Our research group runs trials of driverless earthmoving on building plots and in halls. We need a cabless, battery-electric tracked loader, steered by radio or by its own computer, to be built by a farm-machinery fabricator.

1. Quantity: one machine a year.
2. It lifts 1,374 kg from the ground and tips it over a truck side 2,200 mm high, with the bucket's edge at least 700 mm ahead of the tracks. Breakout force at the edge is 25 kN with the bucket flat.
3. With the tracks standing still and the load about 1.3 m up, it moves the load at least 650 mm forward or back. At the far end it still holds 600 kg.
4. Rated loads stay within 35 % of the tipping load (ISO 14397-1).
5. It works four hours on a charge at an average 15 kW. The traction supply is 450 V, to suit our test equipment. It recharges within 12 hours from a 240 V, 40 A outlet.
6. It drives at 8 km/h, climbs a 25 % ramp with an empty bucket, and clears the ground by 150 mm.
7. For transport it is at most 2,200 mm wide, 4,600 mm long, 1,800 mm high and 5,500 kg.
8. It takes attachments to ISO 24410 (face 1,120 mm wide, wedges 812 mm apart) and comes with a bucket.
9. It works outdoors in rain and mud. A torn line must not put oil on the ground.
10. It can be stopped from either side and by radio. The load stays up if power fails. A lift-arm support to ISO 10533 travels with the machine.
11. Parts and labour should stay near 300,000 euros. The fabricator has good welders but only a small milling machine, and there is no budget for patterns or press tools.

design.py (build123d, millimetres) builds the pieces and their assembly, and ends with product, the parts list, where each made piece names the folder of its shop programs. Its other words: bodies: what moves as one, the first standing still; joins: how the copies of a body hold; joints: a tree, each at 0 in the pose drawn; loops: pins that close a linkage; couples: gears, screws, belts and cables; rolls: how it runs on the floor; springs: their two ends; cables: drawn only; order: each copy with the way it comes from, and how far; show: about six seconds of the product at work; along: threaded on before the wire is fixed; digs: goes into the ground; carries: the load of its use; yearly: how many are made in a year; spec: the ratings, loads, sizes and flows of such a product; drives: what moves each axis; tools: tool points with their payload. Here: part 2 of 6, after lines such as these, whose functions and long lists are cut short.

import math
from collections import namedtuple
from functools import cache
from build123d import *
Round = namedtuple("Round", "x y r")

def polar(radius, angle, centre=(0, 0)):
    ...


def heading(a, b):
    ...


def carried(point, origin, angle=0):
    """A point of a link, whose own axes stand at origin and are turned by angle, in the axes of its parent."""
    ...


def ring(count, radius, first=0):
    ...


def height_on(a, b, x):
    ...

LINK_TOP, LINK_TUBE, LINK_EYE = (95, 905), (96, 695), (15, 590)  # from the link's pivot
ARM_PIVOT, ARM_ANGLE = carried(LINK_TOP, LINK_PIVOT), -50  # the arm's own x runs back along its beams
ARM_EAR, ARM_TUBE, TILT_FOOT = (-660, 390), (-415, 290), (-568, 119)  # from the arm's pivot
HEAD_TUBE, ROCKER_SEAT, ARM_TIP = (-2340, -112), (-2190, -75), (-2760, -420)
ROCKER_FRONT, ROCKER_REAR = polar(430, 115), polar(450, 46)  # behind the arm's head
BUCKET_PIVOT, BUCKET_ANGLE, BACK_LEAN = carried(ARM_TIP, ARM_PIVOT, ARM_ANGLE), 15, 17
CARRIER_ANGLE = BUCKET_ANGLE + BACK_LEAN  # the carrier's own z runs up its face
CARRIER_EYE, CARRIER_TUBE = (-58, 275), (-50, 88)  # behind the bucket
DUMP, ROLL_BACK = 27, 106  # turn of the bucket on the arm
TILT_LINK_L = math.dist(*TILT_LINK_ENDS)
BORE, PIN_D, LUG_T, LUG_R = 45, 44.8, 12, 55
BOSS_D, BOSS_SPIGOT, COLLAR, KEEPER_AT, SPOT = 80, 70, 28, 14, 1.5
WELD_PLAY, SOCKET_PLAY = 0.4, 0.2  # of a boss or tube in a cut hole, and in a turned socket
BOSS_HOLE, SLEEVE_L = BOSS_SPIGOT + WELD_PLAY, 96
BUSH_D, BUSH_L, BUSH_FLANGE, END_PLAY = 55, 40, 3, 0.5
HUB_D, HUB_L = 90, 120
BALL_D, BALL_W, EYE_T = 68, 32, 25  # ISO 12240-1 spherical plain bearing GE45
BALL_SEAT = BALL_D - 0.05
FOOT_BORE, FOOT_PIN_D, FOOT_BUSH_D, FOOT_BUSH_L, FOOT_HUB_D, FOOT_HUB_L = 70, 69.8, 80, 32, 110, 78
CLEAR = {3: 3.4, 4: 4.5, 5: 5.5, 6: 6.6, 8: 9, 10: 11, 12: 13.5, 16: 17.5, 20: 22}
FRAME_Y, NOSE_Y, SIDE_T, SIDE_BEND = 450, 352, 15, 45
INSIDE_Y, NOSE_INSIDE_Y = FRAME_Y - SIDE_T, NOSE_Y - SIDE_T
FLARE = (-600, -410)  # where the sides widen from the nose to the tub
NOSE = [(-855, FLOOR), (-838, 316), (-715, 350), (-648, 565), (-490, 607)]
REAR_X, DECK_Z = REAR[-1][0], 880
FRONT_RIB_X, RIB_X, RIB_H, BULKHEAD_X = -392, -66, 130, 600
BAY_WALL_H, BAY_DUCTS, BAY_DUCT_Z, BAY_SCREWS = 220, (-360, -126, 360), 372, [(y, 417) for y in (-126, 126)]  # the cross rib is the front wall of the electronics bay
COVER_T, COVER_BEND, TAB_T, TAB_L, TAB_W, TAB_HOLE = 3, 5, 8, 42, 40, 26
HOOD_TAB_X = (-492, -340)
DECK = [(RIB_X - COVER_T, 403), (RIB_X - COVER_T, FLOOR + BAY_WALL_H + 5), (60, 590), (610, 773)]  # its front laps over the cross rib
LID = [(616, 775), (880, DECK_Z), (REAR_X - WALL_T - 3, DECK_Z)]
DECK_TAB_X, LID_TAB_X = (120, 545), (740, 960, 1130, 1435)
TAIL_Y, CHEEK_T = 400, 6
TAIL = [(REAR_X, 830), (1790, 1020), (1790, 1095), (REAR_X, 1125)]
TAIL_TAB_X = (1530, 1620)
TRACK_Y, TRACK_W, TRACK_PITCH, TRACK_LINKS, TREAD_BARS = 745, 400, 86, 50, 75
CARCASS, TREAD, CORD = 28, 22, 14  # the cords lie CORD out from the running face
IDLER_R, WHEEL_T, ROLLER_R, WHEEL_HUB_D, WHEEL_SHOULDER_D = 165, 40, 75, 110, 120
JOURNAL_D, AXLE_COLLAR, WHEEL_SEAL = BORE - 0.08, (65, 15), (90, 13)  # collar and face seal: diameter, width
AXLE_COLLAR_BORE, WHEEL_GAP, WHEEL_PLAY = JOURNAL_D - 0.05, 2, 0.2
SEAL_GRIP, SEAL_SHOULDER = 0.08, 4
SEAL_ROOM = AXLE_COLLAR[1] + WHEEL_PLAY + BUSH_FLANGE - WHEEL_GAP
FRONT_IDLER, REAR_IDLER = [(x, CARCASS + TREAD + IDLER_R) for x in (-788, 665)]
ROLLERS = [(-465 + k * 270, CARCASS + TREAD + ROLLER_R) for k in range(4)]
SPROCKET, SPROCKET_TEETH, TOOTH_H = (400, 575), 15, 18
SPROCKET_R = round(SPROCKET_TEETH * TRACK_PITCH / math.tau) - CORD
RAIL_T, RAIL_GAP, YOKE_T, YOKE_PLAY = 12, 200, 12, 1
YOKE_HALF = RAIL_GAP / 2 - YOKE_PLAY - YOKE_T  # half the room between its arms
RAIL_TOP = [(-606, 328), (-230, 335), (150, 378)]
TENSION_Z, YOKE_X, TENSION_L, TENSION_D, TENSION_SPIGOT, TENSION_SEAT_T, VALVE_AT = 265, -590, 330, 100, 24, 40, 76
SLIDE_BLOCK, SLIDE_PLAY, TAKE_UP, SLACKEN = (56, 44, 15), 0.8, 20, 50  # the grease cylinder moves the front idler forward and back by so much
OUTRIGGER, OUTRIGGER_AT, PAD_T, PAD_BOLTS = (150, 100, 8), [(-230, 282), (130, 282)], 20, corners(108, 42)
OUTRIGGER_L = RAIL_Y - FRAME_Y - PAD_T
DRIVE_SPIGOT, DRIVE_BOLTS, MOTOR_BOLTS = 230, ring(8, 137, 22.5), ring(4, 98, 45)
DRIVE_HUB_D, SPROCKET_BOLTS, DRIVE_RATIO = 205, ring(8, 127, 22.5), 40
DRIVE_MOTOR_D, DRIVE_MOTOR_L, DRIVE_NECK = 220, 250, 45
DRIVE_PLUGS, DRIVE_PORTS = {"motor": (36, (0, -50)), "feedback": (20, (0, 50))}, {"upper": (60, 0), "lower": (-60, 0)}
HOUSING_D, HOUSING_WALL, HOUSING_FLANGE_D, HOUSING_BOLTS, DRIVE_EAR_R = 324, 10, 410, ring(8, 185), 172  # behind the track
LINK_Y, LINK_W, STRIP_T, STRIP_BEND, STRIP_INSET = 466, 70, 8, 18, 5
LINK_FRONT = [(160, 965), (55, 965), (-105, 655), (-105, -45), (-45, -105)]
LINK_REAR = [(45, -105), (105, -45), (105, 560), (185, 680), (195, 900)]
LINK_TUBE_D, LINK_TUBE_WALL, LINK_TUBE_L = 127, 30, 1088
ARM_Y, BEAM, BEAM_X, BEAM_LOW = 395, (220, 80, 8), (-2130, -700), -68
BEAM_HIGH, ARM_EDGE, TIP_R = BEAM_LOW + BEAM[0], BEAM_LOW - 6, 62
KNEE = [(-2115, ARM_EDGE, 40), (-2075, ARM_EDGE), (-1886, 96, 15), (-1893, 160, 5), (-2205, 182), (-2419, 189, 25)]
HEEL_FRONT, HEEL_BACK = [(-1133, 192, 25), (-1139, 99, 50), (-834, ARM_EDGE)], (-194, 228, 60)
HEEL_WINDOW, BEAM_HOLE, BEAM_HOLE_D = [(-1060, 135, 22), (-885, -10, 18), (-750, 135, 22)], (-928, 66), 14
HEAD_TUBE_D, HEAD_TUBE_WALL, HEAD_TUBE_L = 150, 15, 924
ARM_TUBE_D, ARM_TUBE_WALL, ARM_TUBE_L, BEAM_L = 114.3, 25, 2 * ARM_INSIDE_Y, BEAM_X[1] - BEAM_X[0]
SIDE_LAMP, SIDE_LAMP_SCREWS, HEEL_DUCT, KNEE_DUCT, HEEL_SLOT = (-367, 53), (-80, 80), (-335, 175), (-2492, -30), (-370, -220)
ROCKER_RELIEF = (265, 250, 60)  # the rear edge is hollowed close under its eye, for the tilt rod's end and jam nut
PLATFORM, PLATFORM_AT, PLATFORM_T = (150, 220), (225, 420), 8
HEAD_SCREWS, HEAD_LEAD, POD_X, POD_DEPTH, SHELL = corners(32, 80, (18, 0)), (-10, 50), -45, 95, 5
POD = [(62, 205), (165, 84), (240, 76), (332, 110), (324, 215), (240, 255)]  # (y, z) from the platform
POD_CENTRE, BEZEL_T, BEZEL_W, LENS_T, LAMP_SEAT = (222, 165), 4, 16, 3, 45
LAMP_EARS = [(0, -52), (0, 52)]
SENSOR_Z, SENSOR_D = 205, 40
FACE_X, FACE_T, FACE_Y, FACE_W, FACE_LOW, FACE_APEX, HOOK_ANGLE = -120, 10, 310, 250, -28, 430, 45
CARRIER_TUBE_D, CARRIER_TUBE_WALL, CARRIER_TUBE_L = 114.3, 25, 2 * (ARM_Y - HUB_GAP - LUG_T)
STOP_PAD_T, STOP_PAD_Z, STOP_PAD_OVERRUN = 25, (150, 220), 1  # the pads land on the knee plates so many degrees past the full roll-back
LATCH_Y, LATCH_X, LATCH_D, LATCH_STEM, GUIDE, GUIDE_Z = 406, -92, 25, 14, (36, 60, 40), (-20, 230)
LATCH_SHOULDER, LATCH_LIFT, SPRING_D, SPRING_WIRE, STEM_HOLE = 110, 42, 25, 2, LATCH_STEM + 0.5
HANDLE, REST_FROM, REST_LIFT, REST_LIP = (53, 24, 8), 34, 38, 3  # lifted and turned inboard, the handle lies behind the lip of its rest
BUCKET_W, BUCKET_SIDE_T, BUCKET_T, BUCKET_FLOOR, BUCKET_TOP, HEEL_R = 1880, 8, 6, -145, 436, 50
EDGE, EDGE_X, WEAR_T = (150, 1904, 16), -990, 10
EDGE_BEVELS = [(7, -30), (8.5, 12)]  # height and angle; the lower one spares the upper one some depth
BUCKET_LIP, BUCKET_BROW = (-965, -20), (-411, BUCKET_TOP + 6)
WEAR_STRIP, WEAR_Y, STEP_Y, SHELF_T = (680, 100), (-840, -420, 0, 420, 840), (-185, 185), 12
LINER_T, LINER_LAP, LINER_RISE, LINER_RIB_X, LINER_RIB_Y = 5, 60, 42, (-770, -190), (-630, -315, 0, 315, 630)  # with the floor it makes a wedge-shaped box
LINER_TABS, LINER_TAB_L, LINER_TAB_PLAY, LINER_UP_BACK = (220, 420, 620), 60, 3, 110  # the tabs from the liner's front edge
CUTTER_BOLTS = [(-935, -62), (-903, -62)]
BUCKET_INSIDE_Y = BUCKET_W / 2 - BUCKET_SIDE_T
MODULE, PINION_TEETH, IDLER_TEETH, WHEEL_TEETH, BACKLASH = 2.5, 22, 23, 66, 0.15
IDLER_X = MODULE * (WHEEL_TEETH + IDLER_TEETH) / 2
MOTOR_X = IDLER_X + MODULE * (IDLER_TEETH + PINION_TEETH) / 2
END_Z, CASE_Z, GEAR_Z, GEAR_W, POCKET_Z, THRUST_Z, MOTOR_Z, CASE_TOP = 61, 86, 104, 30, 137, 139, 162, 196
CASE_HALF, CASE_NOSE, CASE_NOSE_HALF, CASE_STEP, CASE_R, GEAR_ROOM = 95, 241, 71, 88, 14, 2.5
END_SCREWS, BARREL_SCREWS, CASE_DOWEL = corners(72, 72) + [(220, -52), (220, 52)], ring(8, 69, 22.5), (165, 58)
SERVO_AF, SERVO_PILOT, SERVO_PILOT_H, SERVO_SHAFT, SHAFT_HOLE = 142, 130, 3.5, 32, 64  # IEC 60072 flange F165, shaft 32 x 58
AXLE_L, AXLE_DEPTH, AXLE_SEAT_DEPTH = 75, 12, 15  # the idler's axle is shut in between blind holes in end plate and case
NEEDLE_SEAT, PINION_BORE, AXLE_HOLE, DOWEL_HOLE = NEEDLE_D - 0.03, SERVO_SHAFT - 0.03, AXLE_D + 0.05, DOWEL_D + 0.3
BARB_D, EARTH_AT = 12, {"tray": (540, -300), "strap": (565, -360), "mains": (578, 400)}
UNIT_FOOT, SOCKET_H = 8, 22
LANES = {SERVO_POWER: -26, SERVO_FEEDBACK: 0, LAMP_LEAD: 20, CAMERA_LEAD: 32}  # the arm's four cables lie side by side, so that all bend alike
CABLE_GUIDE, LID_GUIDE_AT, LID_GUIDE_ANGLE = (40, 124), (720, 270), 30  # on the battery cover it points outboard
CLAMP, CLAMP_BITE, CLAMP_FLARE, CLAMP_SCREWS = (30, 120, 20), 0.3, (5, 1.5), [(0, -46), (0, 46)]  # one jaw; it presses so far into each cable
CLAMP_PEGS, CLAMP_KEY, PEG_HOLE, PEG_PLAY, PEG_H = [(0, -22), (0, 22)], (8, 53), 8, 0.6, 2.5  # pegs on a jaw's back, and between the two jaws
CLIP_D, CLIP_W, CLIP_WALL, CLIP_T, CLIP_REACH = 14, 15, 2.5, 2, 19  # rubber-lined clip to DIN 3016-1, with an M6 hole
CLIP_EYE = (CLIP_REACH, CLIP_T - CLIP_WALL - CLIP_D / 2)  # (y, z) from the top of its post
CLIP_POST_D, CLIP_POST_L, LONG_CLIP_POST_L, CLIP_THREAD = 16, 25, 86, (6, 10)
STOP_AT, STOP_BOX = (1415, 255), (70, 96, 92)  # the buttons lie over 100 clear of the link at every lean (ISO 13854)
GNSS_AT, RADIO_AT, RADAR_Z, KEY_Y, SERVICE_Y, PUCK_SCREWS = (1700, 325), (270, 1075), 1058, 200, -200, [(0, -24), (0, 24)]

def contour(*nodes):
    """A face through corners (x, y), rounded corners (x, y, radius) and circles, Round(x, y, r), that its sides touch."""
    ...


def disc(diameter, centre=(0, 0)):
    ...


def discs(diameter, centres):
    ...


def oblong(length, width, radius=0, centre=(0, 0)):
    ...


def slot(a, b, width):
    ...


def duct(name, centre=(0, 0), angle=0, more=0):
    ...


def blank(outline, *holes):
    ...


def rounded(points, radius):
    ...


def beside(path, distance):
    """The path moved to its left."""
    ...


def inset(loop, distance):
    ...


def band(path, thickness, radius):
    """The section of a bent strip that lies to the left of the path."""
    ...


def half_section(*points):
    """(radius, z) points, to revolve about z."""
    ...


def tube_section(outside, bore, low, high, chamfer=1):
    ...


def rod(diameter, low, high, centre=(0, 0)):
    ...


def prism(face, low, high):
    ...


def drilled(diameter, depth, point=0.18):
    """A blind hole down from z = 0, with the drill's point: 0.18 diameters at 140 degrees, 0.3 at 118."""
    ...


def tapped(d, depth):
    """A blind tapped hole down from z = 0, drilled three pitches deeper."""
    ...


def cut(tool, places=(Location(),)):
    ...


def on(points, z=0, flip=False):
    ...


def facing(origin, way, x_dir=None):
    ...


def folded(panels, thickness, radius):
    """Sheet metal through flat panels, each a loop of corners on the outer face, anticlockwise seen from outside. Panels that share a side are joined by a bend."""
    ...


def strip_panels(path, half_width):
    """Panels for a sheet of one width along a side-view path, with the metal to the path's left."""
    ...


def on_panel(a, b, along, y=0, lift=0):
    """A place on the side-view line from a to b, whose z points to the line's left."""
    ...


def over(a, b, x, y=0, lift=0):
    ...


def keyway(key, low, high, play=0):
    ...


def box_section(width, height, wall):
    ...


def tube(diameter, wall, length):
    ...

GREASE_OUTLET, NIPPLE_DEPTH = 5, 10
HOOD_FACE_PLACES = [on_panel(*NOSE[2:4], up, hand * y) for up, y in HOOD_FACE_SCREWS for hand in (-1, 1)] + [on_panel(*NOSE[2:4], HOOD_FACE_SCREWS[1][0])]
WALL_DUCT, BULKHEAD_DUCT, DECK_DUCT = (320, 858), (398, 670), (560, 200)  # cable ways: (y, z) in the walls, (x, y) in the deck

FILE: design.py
# ======== Covers. A tab's y points at the wall that it is welded to.
def tab_place(a, b, x, hand, wall=INSIDE_Y):
    return over(a, b, x, hand * (wall - TAB_HOLE)) * Rot(0, 0, 90 - 90 * hand)


NOSE_TABS = [tab_place(*NOSE[3:], HOOD_TAB_X[0], hand, -NOSE_INSIDE_Y) for hand in (1, -1)]
HOOD_TABS = [tab_place(*NOSE[3:], HOOD_TAB_X[1], hand) for hand in (-1, 1)]
DECK_TABS = [tab_place(*DECK[2:], x, hand) * Pos(0, 0, -COVER_T) for x in DECK_TAB_X for hand in (-1, 1)]
LID_TABS = [tab_place(*(LID[:2] if x < LID[1][0] else LID[1:]), x, hand) * Pos(0, 0, -COVER_T) for x in LID_TAB_X for hand in (-1, 1)]
TAIL_TABS = [tab_place(TAIL[3], TAIL[2], x, hand, TAIL_Y - CHEEK_T) for x in TAIL_TAB_X for hand in (-1, 1)]
STOP_PLACES = [Pos(STOP_AT[0], hand * STOP_AT[1], DECK_Z) * Rot(0, 0, 90 * hand) for hand in (-1, 1)]
GNSS_PLACES = [over(TAIL[3], TAIL[2], GNSS_AT[0], y, COVER_T) for y in (-GNSS_AT[1], 0, GNSS_AT[1])]
RADAR_PLACE, KEY_PLACE, SERVICE_PLACE = [facing((TAIL[1][0] + COVER_T, y, RADAR_Z), (1, 0, 0), (0, 0, 1)) for y in (0, KEY_Y, SERVICE_Y)]
BAY_SCREW_PLACES = [facing((RIB_X, y, z), (-1, 0, 0)) for y, z in BAY_SCREWS]
UNDER_CLEAR = [rod(CLEAR[6], -COVER_T - 1, 1, at) for at in PUCK_SCREWS] + [rod(14, -COVER_T - 1, 1)]  # two screws and the lead


def make_hood():
    foot, brow, end = beside(NOSE[2:], COVER_T)
    foot = polar(24, heading(foot, brow), foot)
    top = [(brow[0], NOSE_Y), (FLARE[0], NOSE_Y), (FLARE[1], FRAME_Y), (-295, FRAME_Y), (-295, 372), (-428, 345), (-428, 118), (-484, 106), (-496, 60)]
    top = [(x, -y) for x, y in top] + top[::-1]
    with BuildPart() as p:
        add(folded([[(x, y, height_on(brow, end, x)) for x, y in top], strip_panels([brow, foot], NOSE_Y)[0]], COVER_T, COVER_BEND))
        cut(rod(CLEAR[8], -1, COVER_T + 1), HOOD_FACE_PLACES + NOSE_TABS + HOOD_TABS)
    return p.part


def make_deck():
    with BuildPart() as p:
        add(folded(strip_panels(DECK[::-1], INSIDE_Y - 2), COVER_T, COVER_BEND))
        cut(rod(CLEAR[8], -1, COVER_T + 1), DECK_TABS + BAY_SCREW_PLACES)
        cut(prism(duct("Deck", angle=90), -COVER_T - 1, 1), [over(*DECK[2:], *DECK_DUCT)])
    return p.part


DISCONNECT_AT, CHARGE_INLET_AT = (1380, 0), (1380, 150)


def make_battery_cover():
    with BuildPart() as p:
        add(folded(strip_panels(LID[::-1], INSIDE_Y - 2), COVER_T, COVER_BEND))
        cut(rod(CLEAR[8], -1, COVER_T + 1), LID_TABS)
        cut(UNDER_CLEAR, STOP_PLACES)
        cut(prism(oblong(90, 130, 12, DISCONNECT_AT), DECK_Z - COVER_T - 1, DECK_Z + 1))
        cut(rod(76, DECK_Z - COVER_T - 1, DECK_Z + 1, CHARGE_INLET_AT))
    return p.part


TAIL_SKIN, TAIL_LIP = beside([polar(8, heading(*TAIL[:2]), TAIL[0]), *TAIL[1:3], polar(2, heading(TAIL[3], TAIL[2]), TAIL[3])], -COVER_T), 40
GRILLE_L = math.dist(*TAIL_SKIN[:2]) - TAIL_LIP


def make_tail_cover():
    with BuildPart() as p:
        add(folded(strip_panels([polar(GRILLE_L, heading(*TAIL_SKIN[:2]), TAIL_SKIN[0]), *TAIL_SKIN[1:]], TAIL_Y), COVER_T, COVER_BEND))
        cut(rod(CLEAR[8], -1, COVER_T + 1), TAIL_TABS)
        cut(UNDER_CLEAR, GNSS_PLACES + [RADAR_PLACE, KEY_PLACE, SERVICE_PLACE])
    return p.part


def make_tail_grille():
    """It is welded to the tail cover's lip."""
    with BuildPart() as p:
        extrude(blank(oblong(GRILLE_L, 2 * TAIL_Y, centre=(GRILLE_L / 2, 0)), *[slot((90, y), (270, y), 8) for y in range(-240, 241, 16)]), COVER_T)
    return p.part


# ======== Undercarriage
AXLE_SEATS = [REAR_IDLER, *ROLLERS]
TENSION_WALL_X = YOKE_X + TENSION_SEAT_T + TENSION_L


def rail_outline(*top):
    """The lower edge dips round each roller's axle."""
    skirt = [n for x, z in ROLLERS for n in ((x - 85, 150, 30), (x - 35, z - 38, 30), (x + 35, z - 38, 30), (x + 85, 150, 30))]
    return contour((-862, 150, 30), *skirt, (730, 150, 40), (730, 300, 40), *top, (-862, 322, 50))


def rail_holes():
    way = oblong(SLIDE_BLOCK[0] + TAKE_UP + SLACKEN, SLIDE_BLOCK[1] + SLIDE_PLAY, 3, (FRONT_IDLER[0] + (SLACKEN - TAKE_UP) / 2, FRONT_IDLER[1]))
    return [way, *discs(CLEAR[20], AXLE_SEATS)]


def make_outer_track_plate():
    valve = disc(44, (YOKE_X + TENSION_SEAT_T + VALVE_AT, TENSION_Z))  # for the grease gun
    with BuildPart() as p:
        extrude(blank(rail_outline((420, 300, 60), (255, 396, 40), (-230, 341)), *rail_holes(), slot((-350, 296), (-180, 296), 22), valve), RAIL_T)
    return p.part


def make_inner_track_plate():
    drive = [disc(DRIVE_SPIGOT + WELD_PLAY, SPROCKET), *[disc(CLEAR[16], carried(b, SPROCKET)) for b in DRIVE_BOLTS]]
    with BuildPart() as p:
        extrude(blank(rail_outline(Round(*SPROCKET, DRIVE_EAR_R), (0, 480, 60), (-230, 350, 100)), *rail_holes(), *drive), RAIL_T)
    return p.part


def make_track_frame_top():
    with BuildPart() as p:
        extrude(band(RAIL_TOP[::-1], STRIP_T, STRIP_BEND), RAIL_GAP)
    return p.part


def make_tensioner_wall():
    with BuildPart() as p:
        extrude(blank(oblong(RAIL_GAP, 104), disc(TENSION_SPIGOT + 1)), TENSION_SEAT_T)
    return p.part


def make_outrigger():
    with BuildPart() as p:
        extrude(box_section(*OUTRIGGER), OUTRIGGER_L)
    return p.part


def make_outrigger_pad():
    with BuildPart() as p:
        extrude(blank(oblong(280, 150, 12), *discs(20, PAD_BOLTS), disc(30)), PAD_T)
    return p.part


def make_drive_housing():
    """It boxes the drive's ear to the tub's side, and shuts the motor in."""
    return tube(HOUSING_D, HOUSING_WALL, OUTRIGGER_L)


def make_housing_flange():
    with BuildPart() as p:
        extrude(blank(disc(HOUSING_FLANGE_D), disc(HOUSING_D - 2 * HOUSING_WALL), *discs(CLEAR[16], HOUSING_BOLTS)), PAD_T)
    return p.part


def make_yoke_arm():
    """Its top edge slides under the track frame's top."""
    reach, rise = YOKE_X + TENSION_SEAT_T - FRONT_IDLER[0], TENSION_Z - FRONT_IDLER[1]
    with BuildPart() as p:
        extrude(blank(contour(Round(0, 0, 42), (reach + 30, rise - 52), (reach + 30, rise + 53), (60, rise + 53, 20)), disc(CLEAR[20])), YOKE_T)
    return p.part


def make_yoke_back():
    with BuildPart() as p:
        extrude(blank(oblong(2 * YOKE_HALF, 84), disc(TENSION_SPIGOT + 1)), TENSION_SEAT_T)
    return p.part


def make_slide_block():
    """The axle's bolt clamps it to the yoke; it stands proud of the track plate, in whose slot it runs."""
    with BuildPart() as p:
        extrude(blank(oblong(*SLIDE_BLOCK[:2], 4), disc(CLEAR[20])), SLIDE_BLOCK[2])
    return p.part


AXLE_THREAD, OIL_PLUG, OIL_PLUG_DEPTH = 36, (10, 1, 8), 58


def axle(length):
    """The oil goes in by the hole of one bolt, under which its plug lies."""
    r, end = JOURNAL_D / 2, length / 2
    with BuildPart() as p:
        revolve(half_section((0, -end), (r - 1, -end), (r, 1 - end), (r, end - 1), (r - 1, end), (0, end)), Axis.Z)
        cut(tapped(20, AXLE_THREAD), [Pos(0, 0, end), Pos(0, 0, -end) * Rot(180, 0, 0)])
        cut([Pos(0, 0, end) * drilled(OIL_PLUG[0] - OIL_PLUG[1], end + 3), rod(OIL_PLUG[0], end - OIL_PLUG_DEPTH, end), facing((0, 0, 0), (1, 0, 0)) * rod(GREASE_OUTLET, 0, BORE)])
    return p.part


def make_axle():
    return axle(RAIL_GAP)


def make_front_axle():
    return axle(2 * YOKE_HALF)


def make_axle_collar():
    """Pressed on flush with the axle's end; it takes the wheel's thrust, and carries its face seal."""
    with BuildPart() as p:
        revolve(tube_section(AXLE_COLLAR[0], AXLE_COLLAR_BORE, -AXLE_COLLAR[1], 0, 0.5), Axis.Z)
    return p.part


def make_wheel_seal():
    """Its case is pressed into the wheel as far as the shoulder; the two lapped rings inside it are drawn as one"""
    outside = WHEEL_SEAL[0] + SEAL_GRIP
    return tube(outside, (outside - AXLE_COLLAR[0]) / 2, WHEEL_SEAL[1])


def make_oil_plug():
    with BuildPart() as p:
        add(rod(OIL_PLUG[0], -OIL_PLUG[2], 0))
        with BuildSketch():
            RegularPolygon(2.5, 6, major_radius=False)
        extrude(amount=-4, mode=Mode.SUBTRACT)
    return p.part


WHEEL_END, FRONT_WHEEL_END = [half - WHEEL_GAP for half in (RAIL_GAP / 2, YOKE_HALF)]  # half the length of a hub
ROLLER_WAIST = (42, 54)  # radius and half width, clear of the track's guide horns


def wheel_bore(end):
    """One end of a wheel's bore, from the bush's seat out through the seal's."""
    r, s, floor, seat = BUSH_D / 2, WHEEL_SEAL[0] / 2, end - SEAL_ROOM, end - WHEEL_SEAL[1]
    return [(r, floor - 1), (r + 1, floor), (s - SEAL_SHOULDER, floor), (s - SEAL_SHOULDER, seat), (s, seat), (s, end - 1), (s + 1, end)]


def other_end(points):
    return [(r, -z) for r, z in points[::-1]]


def make_roller():
    R, (waist, half), end = ROLLER_R, ROLLER_WAIST, WHEEL_END
    one = [*wheel_bore(end), (R - 3, end), (R, end - 3), (R, half), (waist, half)]
    with BuildPart() as p:
        revolve(half_section(*one, *other_end(one)), Axis.Z)
    return p.part


def idler_hub(end):
    """The wheel is welded against the shoulder."""
    R, S = WHEEL_HUB_D / 2, WHEEL_SHOULDER_D / 2
    with BuildPart() as p:
        revolve(half_section(*other_end(wheel_bore(end)), *wheel_bore(end), (R - 1, end), (R, end - 1), (R, -WHEEL_T / 2), (S, -WHEEL_T / 2), (S, 1 - end), (S - 1, -end)), Axis.Z)
    return p.part


def make_rear_idler_hub():
    return idler_hub(WHEEL_END)


def make_front_idler_hub():
    return idler_hub(FRONT_WHEEL_END)


def make_idler_wheel():
    with BuildPart() as p:
        extrude(blank(disc(2 * IDLER_R), disc(WHEEL_HUB_D + 1), *discs(50, ring(6, 110))), WHEEL_T)
    return p.part


def make_sprocket():
    flank = [(SPROCKET_R, -5.4), (SPROCKET_R + TOOTH_H, -2.4), (SPROCKET_R + TOOTH_H, 2.4), (SPROCKET_R, 5.4)]
    teeth = [contour(*[polar(r - 3 * (r == SPROCKET_R), k * 360 / SPROCKET_TEETH + a) for r, a in flank]) for k in range(SPROCKET_TEETH)]
    with BuildPart() as p:
        with BuildSketch():
            Circle(SPROCKET_R)
            add(teeth)
            add([disc(DRIVE_HUB_D + 1), *discs(CLEAR[16], SPROCKET_BOLTS)], mode=Mode.SUBTRACT)
        extrude(amount=WHEEL_T)
    return p.part


def track_loop(out):
    return contour(Round(*FRONT_IDLER, IDLER_R + out), Round(*REAR_IDLER, IDLER_R + out), Round(*SPROCKET, SPROCKET_R + out))


def make_track():
    """Rubber on steel cords: tread bars outside; inside, two rows of guide horns, with the sprocket's pockets between them."""
    cord = track_loop(CORD).outer_wire()
    start = cord.param_at_point(polar(SPROCKET_R + CORD, 90, SPROCKET))

    def along(count):
        spots = [(start + k / count) % 1 for k in range(count)]
        return [facing(cord.position_at(s), (0, 0, 1), cord.tangent_at(s)) for s in spots]

    bar = contour((-20, CORD - CARCASS + 4), (-15, CORD - CARCASS - TREAD + 0.5), (0, CORD - CARCASS - TREAD), (15, CORD - CARCASS - TREAD + 0.5), (20, CORD - CARCASS + 4))
    horn = contour((-22, CORD - 4), (22, CORD - 4), (10, CORD + 30), (-10, CORD + 30))
    gap = WHEEL_T / 2 + 4
    with BuildPart() as p:
        extrude(blank(track_loop(CARCASS), track_loop(0)), TRACK_W / 2, both=True)
        bars = [place * prism(bar, *span) for place in along(TREAD_BARS) for span in ((3 - TRACK_W / 2, -13), (13, TRACK_W / 2 - 3))]
        add(bars + [place * prism(horn, *span) for place in along(2 * TRACK_LINKS)[1::2] for span in ((-gap - 24, -gap - 1), (gap + 1, gap + 24))])
        cut(prism(oblong(50, 2 * (TOOTH_H + 4), centre=(0, CORD)), -gap, gap), along(TRACK_LINKS))
    return p.part


# The track drive: z points outboard from the outer face of the inner track plate.
SPROCKET_SEAT = RAIL_GAP / 2 - WHEEL_T / 2


def make_reducer_spindle():
    with BuildPart() as p:
        revolve(half_section((22, -DRIVE_NECK), (DRIVE_SPIGOT / 2 - 1, -DRIVE_NECK), (DRIVE_SPIGOT / 2, 1 - DRIVE_NECK), (DRIVE_SPIGOT / 2, 0), (156, 0), (156, 26), (110, 26), (110, 40), (70, 40), (70, 130), (22, 130)), Axis.Z)
        cut(rod(16, 0, 26), on(DRIVE_BOLTS))
        cut(rod(12, 0, 30), on(MOTOR_BOLTS, -DRIVE_NECK))
        cut(rod(130, -DRIVE_NECK, 4 - DRIVE_NECK))
    return p.part


def make_reducer_hub():
    R = DRIVE_HUB_D / 2
    with BuildPart() as p:
        revolve(half_section((70.05, 40.5), (112, 40.5), (112, SPROCKET_SEAT - 24), (146, SPROCKET_SEAT - 24), (146, SPROCKET_SEAT), (R, SPROCKET_SEAT), (R, 206), (R - 8, 214), (R - 22, 214), (R - 24, 220),
                             (0, 220), (0, 190.5), (40.5, 190.5), (40.5, 130.5), (70.05, 130.5)), Axis.Z)
        cut(rod(16, SPROCKET_SEAT - 24, SPROCKET_SEAT), on(SPROCKET_BOLTS))
        cut(rod(20, 214, 221), on([(0, 0), *ring(2, 52, 60)]))
    return p.part


def make_reducer_sun():
    with BuildPart() as p:
        revolve(half_section((15, -38), (21.95, -38), (21.95, 131), (40, 131), (40, 190), (0, 190), (0, 2), (15, 2)), Axis.Z)
        cut(keyway((8, 18.3), -38, 2))
    return p.part


def make_drive_motor():
    R, L = DRIVE_MOTOR_D / 2, DRIVE_MOTOR_L
    with BuildPart() as p:
        revolve(half_section((20.05, 3.5), (65, 3.5), (65, 0), (R, 0), (R, -16), (R - 4, -16), (R - 4, 70 - L), (R - 10, 64 - L), (R - 10, 8 - L), (R - 18, -L), (0, -L), (0, 30 - L),
                             (20.05, 30 - L), (20.05, 69.5 - L), (66, 69.5 - L), (66, -29.5), (20.05, -29.5)), Axis.Z)
        cut([rod(CLEAR[12], -17, 1), rod(26, -L, -16)], on(MOTOR_BOLTS))
        add([rod(d, -L - SOCKET_H, -L, at) for d, at in (*DRIVE_PLUGS.values(), *[(BARB_D, port) for port in DRIVE_PORTS.values()])])
    return p.part


def make_drive_rotor():
    L = DRIVE_MOTOR_L
    with BuildPart() as p:
        revolve(half_section((0, 31 - L), (20, 31 - L), (20, 70 - L), (65, 70 - L), (65, -30), (20, -30), (20, 7), (15, 7), (15, 45), (0, 45)), Axis.Z)
        add(keyway((8, 18.3), 10, 42, 0.3))
    return p.part


def make_tensioner():
    """A grease cylinder, and behind it a preloaded stack of disc springs."""
    s, R = TENSION_SPIGOT / 2, TENSION_D / 2
    stack = [n for z in range(130, 310, 18) for n in ((R - 8, z), (R, z + 6), (R, z + 12))]
    with BuildPart() as p:
        revolve(half_section((0, -15), (s, -15), (s, 0), (24, 0), (24, 40), (36, 40), (36, 112), (R, 112), (R, 124), *stack, (R - 8, 310), (R, TENSION_L - 14), (R, TENSION_L),
                             (s, TENSION_L), (s, TENSION_L + 15), (0, TENSION_L + 15)), Axis.Z)
        add(facing((0, 0, VALVE_AT), (1, 0, 0)) * rod(20, 30, 62))
    return p.part


# ======== Link
LINK_RIM = inset(LINK_FRONT + LINK_REAR, STRIP_INSET)


def make_link_plate():
    holes = [disc(FOOT_HUB_D + WELD_PLAY), disc(LINK_TUBE_D + WELD_PLAY, LINK_TUBE), disc(BOSS_D + WELD_PLAY, LINK_TOP)]
    with BuildPart() as p:
        extrude(blank(contour(*rounded(LINK_FRONT + LINK_REAR, STRIP_BEND + STRIP_T + STRIP_INSET)), *holes), LUG_T)
    return p.part


def link_strip(path):
    """It runs from the middle of one short side of the rim to the middle of another, and leaves a gap there to vent the box."""
    ends = [polar(math.dist(a, b) / 2 - 2, heading(a, b), a) for a, b in ((path[1], path[0]), (path[-2], path[-1]))]
    with BuildPart() as p:
        extrude(band([ends[0], *path[1:-1], ends[1]], STRIP_T, STRIP_BEND), LINK_W - 2 * LUG_T)
    return p.part


def make_link_front_strip():
    return link_strip(LINK_RIM[:6])


def make_link_rear_strip():
    return link_strip(LINK_RIM[4:] + LINK_RIM[:2])


def make_link_tube():
    return tube(LINK_TUBE_D, LINK_TUBE_WALL, LINK_TUBE_L)


def tube_lug(centre, diameter, eye, rim=14):
    """Threaded over a cross tube, with a boss at its other end, which is its origin."""
    at = (centre[0] - eye[0], centre[1] - eye[1])
    with BuildPart() as p:
        extrude(blank(contour(Round(0, 0, LUG_R), Round(*at, diameter / 2 + rim)), disc(BOSS_HOLE), disc(diameter + WELD_PLAY, at)), LUG_T)
    return p.part


def make_link_fork_lug():
    return tube_lug(LINK_TUBE, LINK_TUBE_D, LINK_TOP)


def make_reach_lug():
    return tube_lug(LINK_TUBE, LINK_TUBE_D, LINK_EYE)


# ======== Holds at the ends of the cables' service loops
def clamp_plate(size, thickness, screw_hole):
    with BuildPart() as p:
        extrude(blank(oblong(*size, 3), *discs(screw_hole, CLAMP_SCREWS), *discs(PEG_HOLE, CLAMP_PEGS)), thickness)
    return p.part


def make_cable_guide():
    """The weld plate of a cable clamp, which holds the cables out of the way of beams and rods"""
    return clamp_plate(CABLE_GUIDE, STRIP_T, 6)


def make_clamp_cover():
    """It spreads the screws' force over the upper jaw"""
    return clamp_plate(CLAMP[:2], COVER_T, CLEAR[6])


def make_cable_clamp():
    """One of two like jaws, with a bell-mouthed groove for each cable"""
    half, height, (key_x, key_y), (mouth, flare) = CLAMP[0] / 2, CLAMP[2], CLAMP_KEY, CLAMP_FLARE
    r = (PEG_HOLE - PEG_PLAY) / 2
    peg = Solid.revolve(half_section((0, 0), (r, 0), (r, PEG_H - 1), (r - 1, PEG_H), (0, PEG_H)), 360, Axis.Z)
    with BuildPart() as p:
        extrude(blank(oblong(*CLAMP[:2], 3), *discs(CLEAR[6], CLAMP_SCREWS)), height)
        for d, y in LANES.items():
            groove = half_section((0, -half), (d / 2 + flare, -half), (d / 2, mouth - half, 20), (d / 2, half - mouth, 20), (d / 2 + flare, half), (0, half))
            cut(Solid.revolve(groove, 360, Axis.Z), [facing((0, y, height + CLAMP_BITE), (1, 0, 0), (0, 0, 1))])
        add([spot * peg for spot in on(CLAMP_PEGS, 0, True) + on([(key_x, -key_y), (key_x, key_y)], height)])
        cut(rod(PEG_HOLE, -PEG_H - 1, 0), on([(-key_x, -key_y), (-key_x, key_y)], height))
    return p.part


def clip_post(length):
    with BuildPart() as p:
        extrude(disc(CLIP_POST_D), length)
        cut(tapped(*CLIP_THREAD), [Pos(0, 0, length)])
    return p.part


def make_clip_post():
    return clip_post(CLIP_POST_L)


def make_long_clip_post():
    """It reaches from the head tube to the rocker's axis"""
    return clip_post(LONG_CLIP_POST_L)


def make_cable_clip():
    """Steel band and rubber liner are drawn as one"""
    with BuildPart() as p:
        extrude(blank(contour(Round(0, 0, CLIP_W / 2), (CLIP_W / 2, CLIP_REACH), (-CLIP_W / 2, CLIP_REACH)), disc(CLEAR[6])), CLIP_T)
        extrude(Plane.YZ * blank(disc(CLIP_D + 2 * CLIP_WALL, CLIP_EYE), disc(CLIP_D, CLIP_EYE)), CLIP_W / 2, both=True)
    return p.part


# ======== Arm
BEAM_HOLE_SEAT = facing((BEAM_HOLE[1] - BEAM_LOW - BEAM[0] / 2, BEAM[1] / 2, BEAM_HOLE[0] - BEAM_X[0]), (0, 1, 0))


def make_arm_beam():
    with BuildPart() as p:
        extrude(box_section(*BEAM), BEAM_L)
        cut(rod(BEAM_HOLE_D, -BEAM[1], 0), [BEAM_HOLE_SEAT])
    return p.part


def make_knee_plate():
    holes = [disc(HUB_D + WELD_PLAY, ARM_TIP), disc(HEAD_TUBE_D + WELD_PLAY, HEAD_TUBE), duct("Knee", KNEE_DUCT, -ARM_ANGLE), disc(18, (-2089, 69))]
    with BuildPart() as p:
        extrude(blank(contour(*KNEE, Round(*ARM_TIP, TIP_R)), *holes), LUG_T)
    return p.part


def make_leg_top_strip():
    with BuildPart() as p:
        extrude(band([(BEAM_X[0] + 30, BEAM_HIGH + STRIP_T + 0.3), (-2414, 182), polar(TIP_R - 6, 143, ARM_TIP)], STRIP_T, STRIP_BEND), BEAM[1])
    return p.part


LEG_UNDER = polar(TIP_R - 6, -57, ARM_TIP), (BEAM_X[0] - 2, BEAM_LOW - 10)


def make_leg_under_strip():
    with BuildPart() as p:
        extrude(oblong(math.dist(*LEG_UNDER), BEAM[1], centre=(math.dist(*LEG_UNDER) / 2, 0)), STRIP_T)
    return p.part


def heel_outline(*top):
    return contour(*HEEL_FRONT, Round(0, 0, -ARM_EDGE), HEEL_BACK, *top)


def make_outer_heel_plate():
    lamp = [disc(6, (SIDE_LAMP[0] + x, SIDE_LAMP[1])) for x in SIDE_LAMP_SCREWS] + [disc(14, SIDE_LAMP)]
    with BuildPart() as p:
        extrude(blank(heel_outline((-415, 244, 200), (-880, 203)), disc(HUB_D + WELD_PLAY), contour(*HEEL_WINDOW), *lamp), LUG_T)
    return p.part


def make_inner_heel_plate():
    with BuildPart() as p:
        extrude(blank(heel_outline((-325, 345), (-502, 462, 80), (-678, 468, 70), (-894, 319, 150)), disc(HUB_D + WELD_PLAY), contour(*HEEL_WINDOW), disc(BOSS_D + WELD_PLAY, ARM_EAR), duct("Heel", HEEL_DUCT)), LUG_T)
    return p.part


def make_heel_top_strip():
    with BuildPart() as p:
        extrude(band([(36, 48), (-198, 219), (-415, 236), (-860, 197), (-1060, BEAM_HIGH + STRIP_T + 0.3)], STRIP_T, STRIP_BEND), BEAM[1])
    return p.part


def make_heel_under_strip():
    with BuildPart() as p:
        extrude(blank(oblong(-BEAM_X[1], BEAM[1], centre=(BEAM_X[1] / 2, 0)), duct("Slot", (sum(HEEL_SLOT) / 2, 0))), STRIP_T)
    return p.part


def make_head_tube():
    return tube(HEAD_TUBE_D, HEAD_TUBE_WALL, HEAD_TUBE_L)


def make_arm_tube():
    return tube(ARM_TUBE_D, ARM_TUBE_WALL, ARM_TUBE_L)


def make_lift_lug():
    return tube_lug(ARM_TUBE, ARM_TUBE_D, ARM_EAR, 25)


def make_tilt_foot_lug():
    return tube_lug(ARM_TUBE, ARM_TUBE_D, TILT_FOOT, 35)


def make_rocker_lug():
    return tube_lug(HEAD_TUBE, HEAD_TUBE_D, ROCKER_SEAT)


def make_side_lamp():
    with BuildPart() as p:
        extrude(slot((SIDE_LAMP_SCREWS[0], 0), (SIDE_LAMP_SCREWS[1], 0), 30), 5)
        extrude(slot((-52, 0), (52, 0), 28), 14, taper=15)
        cut(rod(CLEAR[6], 0, 5), on([(x, 0) for x in SIDE_LAMP_SCREWS]))
    return p.part


# ======== Rocker, tilt link and lamp head
def make_rocker_plate():
    (x, z), half = PLATFORM_AT, PLATFORM[0] / 2
    rim = contour(Round(0, 0, LUG_R + 2), ROCKER_RELIEF, Round(*ROCKER_REAR, LUG_R), (x + half - 6, z), (x - half - 20, z), Round(*ROCKER_FRONT, LUG_R), (0, 178, 70))
    with BuildPart() as p:
        extrude(blank(rim, disc(HUB_D + WELD_PLAY), *discs(BOSS_HOLE, [ROCKER_FRONT, ROCKER_REAR])), LUG_T)
    return p.part


def make_lamp_platform():
    with BuildPart() as p:
        extrude(blank(oblong(*PLATFORM, 15), *discs(CLEAR[6], HEAD_SCREWS), duct("Platform", HEAD_LEAD)), PLATFORM_T)
    return p.part

def make_tilt_link():
    ends = [(0, 0), (TILT_LINK_L, 0)]
    with BuildPart() as p:
        extrude(blank(contour(Round(*ends[0], 52), (90, -30, 60), (TILT_LINK_L - 90, -30, 60), Round(*ends[1], 52), (TILT_LINK_L - 90, 30, 60), (90, 30, 60)), *discs(BALL_SEAT, ends)), EYE_T)
    return p.part


def cross_section(points, x):
    return Plane.YZ.offset(x) * contour(*points)


def shrunk(points, share, towards):
    return [(towards[0] + (y - towards[0]) * share, towards[1] + (z - towards[1]) * share) for y, z in points]


NECK, NECK_X, NECK_L, NECK_FLOOR = [(0, 0), (108, 0), (170, 90), (70, 205), (38, 238), (0, 238)], POD_X + 8, 115, 16
SNOUT = [(0, -76, 100), (85, -95, 150), (175, -52, 50)]  # level, tip and half width of the neck's faceted front
INSERT_L, SEAT_T = {4: 8, 6: 12}, 12
BEZEL_SCREWS, LAMP_SCREWS = inset(POD, BEZEL_W / 2)[::2], [carried(ear, POD_CENTRE) for ear in LAMP_EARS]


def on_pod(y, z, x=POD_X):
    return facing((x, y, z), (-1, 0, 0), (0, -1, 0))


def make_right_lamp_shell():
    """Half of the neck with one lamp's pod; it is open at the seam and behind the lens."""
    back, room, behind = POD_X + POD_DEPTH, inset(POD, SHELL), POD_X + LAMP_SEAT + SEAT_T
    with BuildPart() as p:
        loft([cross_section(POD, POD_X), cross_section(POD, back), cross_section(shrunk(POD, 0.55, POD_CENTRE), back + 60)], ruled=True)
        extrude(cross_section(NECK, NECK_X), NECK_L)
        loft([Plane.XY.offset(z) * contour((tip, 0), (0, 0), (0, half), (NECK_X, half), (tip + 6, 0.3 * half)) for z, tip, half in SNOUT], ruled=True)
        extrude(cross_section(inset(POD, BEZEL_W), POD_X), LAMP_SEAT, mode=Mode.SUBTRACT)
        loft([cross_section(room, behind), cross_section(room, back - 2), cross_section(shrunk(room, 0.55, POD_CENTRE), back + 60 - SHELL)], ruled=True, mode=Mode.SUBTRACT)
        extrude(cross_section([(0, NECK_FLOOR), (110, NECK_FLOOR), (152, 84), (68, 176), (0, 176)], NECK_X + SHELL), NECK_L - 2 * SHELL, mode=Mode.SUBTRACT)
        extrude(cross_section([(70, 130), (130, 90), (180, 115), (110, 185)], behind), 34, mode=Mode.SUBTRACT)
        cut(rod(5, -SEAT_T, 0), [on_pod(*at) for at in BEZEL_SCREWS] + [on_pod(*at, POD_X + LAMP_SEAT) for at in LAMP_SCREWS])
        cut(rod(16, -SEAT_T, 0), [on_pod(*POD_CENTRE, POD_X + LAMP_SEAT)])
        cut([rod(SENSOR_D + 0.4, -40, 20), rod(SENSOR_D + 8.4, -40, -29.6), rod(16, -80, 0)], [on_pod(0, SENSOR_Z)])
        cut([rod(22, 170, SENSOR_Z, (POD_X + 70, 0)), rod(30, 0, NECK_FLOOR, HEAD_LEAD)])
        cut(rod(7, 0, NECK_FLOOR), on([at for at in HEAD_SCREWS if at[1] > 0]))
    return p.part


def make_left_lamp_shell():
    with BuildPart() as p:
        add(mirror(make_right_lamp_shell(), Plane.XZ, mode=Mode.PRIVATE))
    return p.part


def make_lamp_bezel():
    with BuildPart() as p:
        extrude(blank(contour(*rounded(POD, 6)), contour(*rounded(inset(POD, BEZEL_W), 4)), *discs(CLEAR[4], BEZEL_SCREWS)), BEZEL_T)
    return p.part


def make_lamp_lens():
    with BuildPart() as p:
        extrude(blank(contour(*rounded(POD, 6)), *discs(CLEAR[5], BEZEL_SCREWS)), LENS_T)
    return p.part


def make_head_lamp():
    with BuildPart() as p:
        extrude(blank(slot(*LAMP_EARS, 22), *discs(CLEAR[4], LAMP_EARS)), 4)
        revolve(half_section((0, 0), (40, 0), (44, 28), (40, 32), (0, 36)), Axis.Z)
    return p.part


def make_camera():
    """It looks ahead, over the bucket."""
    r = SENSOR_D / 2
    with BuildPart() as p:
        revolve(half_section((0, -39.8), (r + 4, -39.8), (r + 4, -29.8), (r, -29.8), (r, 2), (r - 8, 10), (0, 12)), Axis.Z)
    return p.part


def insert(d):
    with BuildPart() as p:
        extrude(blank(disc(d + 1), disc(d)), -INSERT_L[d])
    return p.part


# ======== Carrier
HOOK_R, HOOK_RETURN = 15, 32  # the top edge is bent back further than the bucket's lip, so that the bucket can swing in
HOOK_CENTRE = (FACE_X + HOOK_R + FACE_T, FACE_APEX - (HOOK_R + FACE_T) / math.tan(math.radians(HOOK_ANGLE / 2)))


def make_carrier_plate():
    reach = (HOOK_R + FACE_T) / math.tan(math.radians(HOOK_RETURN / 2))
    apex = (FACE_X, HOOK_CENTRE[1] + reach)
    with BuildPart() as p:
        extrude(band([polar(reach + 42, HOOK_RETURN - 90, apex), apex, (FACE_X, FACE_LOW)], FACE_T, HOOK_R), FACE_W)
    return p.part


def make_carrier_rib():
    """It reaches up into the hook."""
    back = FACE_X + FACE_T
    with BuildPart() as p:
        extrude(blank(contour((back, FACE_LOW + 6), Round(0, 0, LUG_R), (0, 190, 100), Round(HOOK_CENTRE[0] - 0.5, HOOK_CENTRE[1], HOOK_R - 0.5)), disc(BOSS_HOLE)), LUG_T)
    return p.part


def make_carrier_tube():
    return tube(CARRIER_TUBE_D, CARRIER_TUBE_WALL, CARRIER_TUBE_L)


def make_carrier_lug():
    return tube_lug(CARRIER_TUBE, CARRIER_TUBE_D, CARRIER_EYE, 10)


def make_stop_pad():
    """Its face lies flat on the knee plate's edge when the carrier is rolled right back."""
    out = heading(ARM_TIP, KNEE[-1]) + math.degrees(math.acos(TIP_R / math.dist(ARM_TIP, KNEE[-1][:2]))) + ARM_ANGLE - CARRIER_ANGLE + ROLL_BACK + STOP_PAD_OVERRUN
    touch = polar(TIP_R, out)
    edge = [point[::-1] for point in (touch, polar(100, out - 90, touch))]
    with BuildPart() as p:
        extrude(contour(*[(FACE_X + FACE_T, z) for z in STOP_PAD_Z], *[(height_on(*edge, z), z, 5) for z in STOP_PAD_Z[::-1]]), STOP_PAD_T)
    return p.part


def latch_guide(hole):
    with BuildPart() as p:
        Box(*GUIDE, align=(Align.CENTER, Align.CENTER, Align.MIN))
        cut(rod(hole, 0, GUIDE[2]))
    return p.part


def make_lower_latch_guide():
    return latch_guide(LATCH_D)


def make_upper_latch_guide():
    return latch_guide(STEM_HOLE)


LATCH_TIP, LATCH_TOP, KNOB_THREAD = FACE_LOW - 36, GUIDE_Z[1] + GUIDE[2], (10, 1.5, HANDLE[2] + 16)
WEDGE_RELIEF_D, WEDGE_RELIEF_L = 7.8, 3


def make_latch_wedge():
    """Its taper finds the slot in the bucket's shelf, and its straight part holds it, so that no load pushes it back. The step under the upper guide ends its lift."""
    r, step, stem, end = LATCH_D / 2 - 0.25, GUIDE_Z[1] - LATCH_LIFT, LATCH_STEM / 2, LATCH_TOP + KNOB_THREAD[2]
    neck, crest = WEDGE_RELIEF_D / 2, KNOB_THREAD[0] / 2
    with BuildPart() as p:
        revolve(half_section((0, LATCH_TIP), (r - 4, LATCH_TIP), (r, LATCH_TIP + 20), (r, LATCH_SHOULDER), (9, LATCH_SHOULDER), (9, step), (stem, step), (stem, LATCH_TOP),
                             (neck, LATCH_TOP), (neck, LATCH_TOP + WEDGE_RELIEF_L), (crest, LATCH_TOP + WEDGE_RELIEF_L), (crest, end - 1), (crest - 1, end), (0, end)), Axis.Z)
    return p.part


def make_latch_spring():
    return tube(SPRING_D, SPRING_WIRE, GUIDE_Z[1] - LATCH_SHOULDER)


def make_latch_handle():
    with BuildPart() as p:
        extrude(blank(slot((0, 0), (HANDLE[0], 0), HANDLE[1]), disc(KNOB_THREAD[0] + 0.5)), HANDLE[2])
    return p.part


def make_latch_rest():
    back, lip, seat = FACE_X + FACE_T, LATCH_X + HANDLE[1] / 2 + 1, LATCH_TOP + REST_LIFT
    with BuildPart() as p:
        extrude(contour((back, seat - 58), (back + 20, seat - 58), (lip + 16, seat - 22), (lip + 16, seat + REST_LIP), (lip + 1, seat + REST_LIP), (lip, seat), (back, seat)), LUG_T)
    return p.part


def make_latch_knob():
    with BuildPart() as p:
        with Locations((0, 0, 12)):
            Sphere(16)
        split(bisect_by=Plane.XY)
        cut(rod(KNOB_THREAD[0], 0, 19))
    return p.part


# ======== Bucket
def on_back(height):
    """The point of the bucket's back at that level."""
    return (FACE_X / math.cos(math.radians(BACK_LEAN)) - height * math.tan(math.radians(BACK_LEAN)), height)


def make_bucket_shell():
    with BuildPart() as p:
        extrude(band([(EDGE_X + EDGE[0], BUCKET_FLOOR), on_back(BUCKET_FLOOR), on_back(BUCKET_TOP - 2)], BUCKET_T, HEEL_R), 2 * BUCKET_INSIDE_Y)
    return p.part


LINER_TOP = BUCKET_FLOOR + BUCKET_T + LINER_RISE
LINER = (EDGE_X + EDGE[0] - LINER_LAP, BUCKET_FLOOR + BUCKET_T), (on_back(LINER_TOP)[0] - BUCKET_T / math.cos(math.radians(BACK_LEAN)), LINER_TOP)


def make_bucket_liner():
    """It rounds the heel, and is welded to the cutting edge, the sides and the back, and round the ribs' tabs, which keep it from buckling."""
    with BuildPart() as p:
        extrude(Plane.XZ * band([*LINER, polar(LINER_UP_BACK, 90 + BACK_LEAN, LINER[1])], LINER_T, HEEL_R), BUCKET_INSIDE_Y, both=True)
        cut(prism(oblong(LINER_TAB_L + 2 * LINER_TAB_PLAY, BUCKET_T + WELD_PLAY), -1, LINER_T + 1), [on_panel(*LINER, along, y) for along in LINER_TABS for y in LINER_RIB_Y])
    return p.part


def make_liner_rib():
    front, rear = [(x, height_on(*LINER, x)) for x in LINER_RIB_X]
    tabs = [carried((along + end * LINER_TAB_L / 2, up), LINER[0], heading(*LINER)) for along in LINER_TABS for end, up in ((-1, 0), (-1, LINER_T), (1, LINER_T), (1, 0))]
    with BuildPart() as p:
        extrude(contour(*[(x, BUCKET_FLOOR + BUCKET_T) for x in LINER_RIB_X[::-1]], front, *tabs, rear), BUCKET_T)
    return p.part


def make_bucket_brow():
    """With the back it closes a box along the top."""
    start, end = (on_back(BUCKET_TOP)[0] - BUCKET_T - 0.4, BUCKET_TOP), (on_back(255)[0] - BUCKET_T - 1, 255)
    with BuildPart() as p:
        extrude(band([start, (BUCKET_BROW[0] + 14, BUCKET_TOP), (BUCKET_BROW[0] + 14, BUCKET_TOP - 75), (end[0] - 4, end[1])], BUCKET_T, 24), 2 * BUCKET_INSIDE_Y)
    return p.part


SIDE_BAR_HOLES = [polar(38, heading(BUCKET_LIP, BUCKET_BROW) - 90, polar(k, heading(BUCKET_LIP, BUCKET_BROW), BUCKET_LIP)) for k in (130, 385, 640)]
EDGE_TOP = BUCKET_FLOOR - WEAR_T + EDGE[2]


def make_bucket_side():
    heel, top = on_back(BUCKET_FLOOR - 6), on_back(BUCKET_BROW[1])
    rim = [(EDGE_X + 45, EDGE_TOP), (EDGE_X + EDGE[0], EDGE_TOP), (EDGE_X + EDGE[0], heel[1]), (heel[0] + 6, heel[1], HEEL_R + 12), (top[0] + 6, top[1], 10), (*BUCKET_BROW, 10), (*BUCKET_LIP, 10)]
    with BuildPart() as p:
        extrude(blank(contour(*rim), *discs(CLEAR[16], SIDE_BAR_HOLES), *discs(CLEAR[12], CUTTER_BOLTS)), BUCKET_SIDE_T)
    return p.part


def make_side_bar():
    slope = heading(BUCKET_LIP, BUCKET_BROW)
    low, high = polar(60, slope, BUCKET_LIP), polar(-4, slope, BUCKET_BROW)
    with BuildPart() as p:
        extrude(blank(contour(low, polar(76, slope - 90, low), (high[0], high[1] - 76 / math.cos(math.radians(slope))), high), *discs(CLEAR[16], SIDE_BAR_HOLES)), STRIP_T)
    return p.part


def make_corner_cutter():
    with BuildPart() as p:
        extrude(blank(contour((EDGE_X + 40, EDGE_TOP), (EDGE_X + EDGE[0] - 6, EDGE_TOP), (EDGE_X + 110, -58, 8), (EDGE_X + 58, 2, 8), (EDGE_X + 16, -22, 8)), *discs(CLEAR[12], CUTTER_BOLTS)), LUG_T)
    return p.part


def make_cutting_edge():
    (width, span, thickness), ((low, under), (high, upper)) = EDGE, EDGE_BEVELS
    run = lambda rise, angle: rise / math.tan(math.radians(abs(angle)))
    with BuildPart() as p:
        extrude(Plane.XZ * contour((0, low), (run(low, under), 0), (width, 0), (width, thickness), (run(thickness - high, upper), thickness), (0, high)), span / 2, both=True)
    return p.part


def make_wear_strip():
    with BuildPart() as p:
        extrude(oblong(*WEAR_STRIP, 10), WEAR_T)
    return p.part


def make_bucket_step():
    teeth = [(y, 34 + 12 * (k % 2)) for k, y in enumerate(range(108, -109, -18))]
    with BuildPart() as p:
        extrude(contour((-108, -36, 6), (108, -36, 6), *teeth), BUCKET_T)
    return p.part


LIP_FLANGE, LIP_L, LIP_W, LIP_T, LIP_BEND = 60, 78, FACE_W + 100, 12, 18


def make_bucket_lip():
    """Its flange lies flat on the bucket's back, and is welded all round."""
    with BuildPart() as p:
        extrude(band([(0, LIP_FLANGE), (0, 0), polar(LIP_L, HOOK_ANGLE - 90)], LIP_T, LIP_BEND), LIP_W)
    return p.part


LIP_CHEEK_PLAY, SHELF_PLAY = 4, (1.5, 5)
LIP_CHEEK, LIP_CHEEK_FLARE = [(0, -140), (40, -140), polar(LIP_L - 4, HOOK_ANGLE - 90), (0, 0)], 25  # it opens to the rear and downward by this angle


def on_cheek(x, z, side):
    """A point of a cheek's middle plane, from the lip's root and the edge of the carrier's plate."""
    flare = math.tan(math.radians(LIP_CHEEK_FLARE))
    nearest = HOOK_CENTRE[0] - FACE_X + FACE_APEX - HOOK_CENTRE[1] - (HOOK_R + FACE_T) * math.sqrt(2)
    return Vector(x, side * (LIP_CHEEK_PLAY + LUG_T / 2 * math.hypot(1, flare, flare) + (x - z - nearest) * flare), z)


def cheek_plane(side):
    root, below, behind = [on_cheek(x, z, side) for x, z in ((0, 0), (0, -1), (1, 0))]
    return Plane(root, below - root, (below - root).cross(behind - root))


CHEEK_OUTLINE = [tuple(cheek_plane(1).to_local_coords(on_cheek(x, z, 1)))[:2] for x, z in LIP_CHEEK]
CHEEK_BEVEL = math.degrees(math.acos(abs(cheek_plane(1).z_dir.X)))  # its foot is bevelled from both sides: one bevel lies on the bucket's back, the other takes the weld


def make_lip_cheek():
    """It props the lip; with its twin it makes a funnel that finds the carrier's hook from 25 to either side."""
    run = LUG_T / 2 / math.tan(math.radians(CHEEK_BEVEL))
    with BuildPart() as p:
        extrude(contour(*CHEEK_OUTLINE), LUG_T / 2, both=True)
        for hand in (-1, 1):
            extrude(Plane.YZ * contour((0, 0), (run, hand * LUG_T / 2), (0, hand * LUG_T / 2)), 2 * CHEEK_OUTLINE[0][0], both=True, mode=Mode.SUBTRACT)
    return p.part


def make_bucket_shelf():
    with BuildPart() as p:
        extrude(blank(contour((FACE_X - LATCH_X, -50), (32, -40, 8), (32, 40, 8), (FACE_X - LATCH_X, 50)), slot((0, -SHELF_PLAY[1]), (0, SHELF_PLAY[1]), LATCH_D + SHELF_PLAY[0])), SHELF_T)
    return p.part


# ======== Ball screw actuator
def case_outline():
    half = [(-CASE_HALF, CASE_HALF), (CASE_STEP, CASE_HALF), (CASE_NOSE, CASE_NOSE_HALF)]
    return contour(*rounded(half + [(x, -y) for x, y in half[::-1]], CASE_R))


def gear_pockets():
    """Round the screw's gear, and round idler and pinion."""
    return disc(MODULE * (WHEEL_TEETH + 2) + 2 * GEAR_ROOM), slot((IDLER_X / 2, 0), (MOTOR_X, 0), MODULE * (IDLER_TEETH + 2) + 2 * GEAR_ROOM)


CASE_THREADS = {"end": (12, 26), "barrel": (10, 26), "motor": (10, 22)}  # diameter, depth
DOWEL_DEPTH, PILOT_DEPTH = 16, SERVO_PILOT_H + 0.5


def make_foot_eye():
    with BuildPart() as p:
        extrude(blank(contour(Round(0, 0, 52), (66, END_Z), (-66, END_Z)), disc(BALL_SEAT)), EYE_T)
    return p.part


def make_end_plate():
    with BuildPart() as p:
        extrude(blank(case_outline(), *discs(CLEAR[12], END_SCREWS), disc(DOWEL_HOLE, CASE_DOWEL)), CASE_Z - END_Z)
        cut(drilled(AXLE_HOLE, AXLE_DEPTH, 0.3), on([(IDLER_X, 0)], CASE_Z - END_Z))
    return p.part
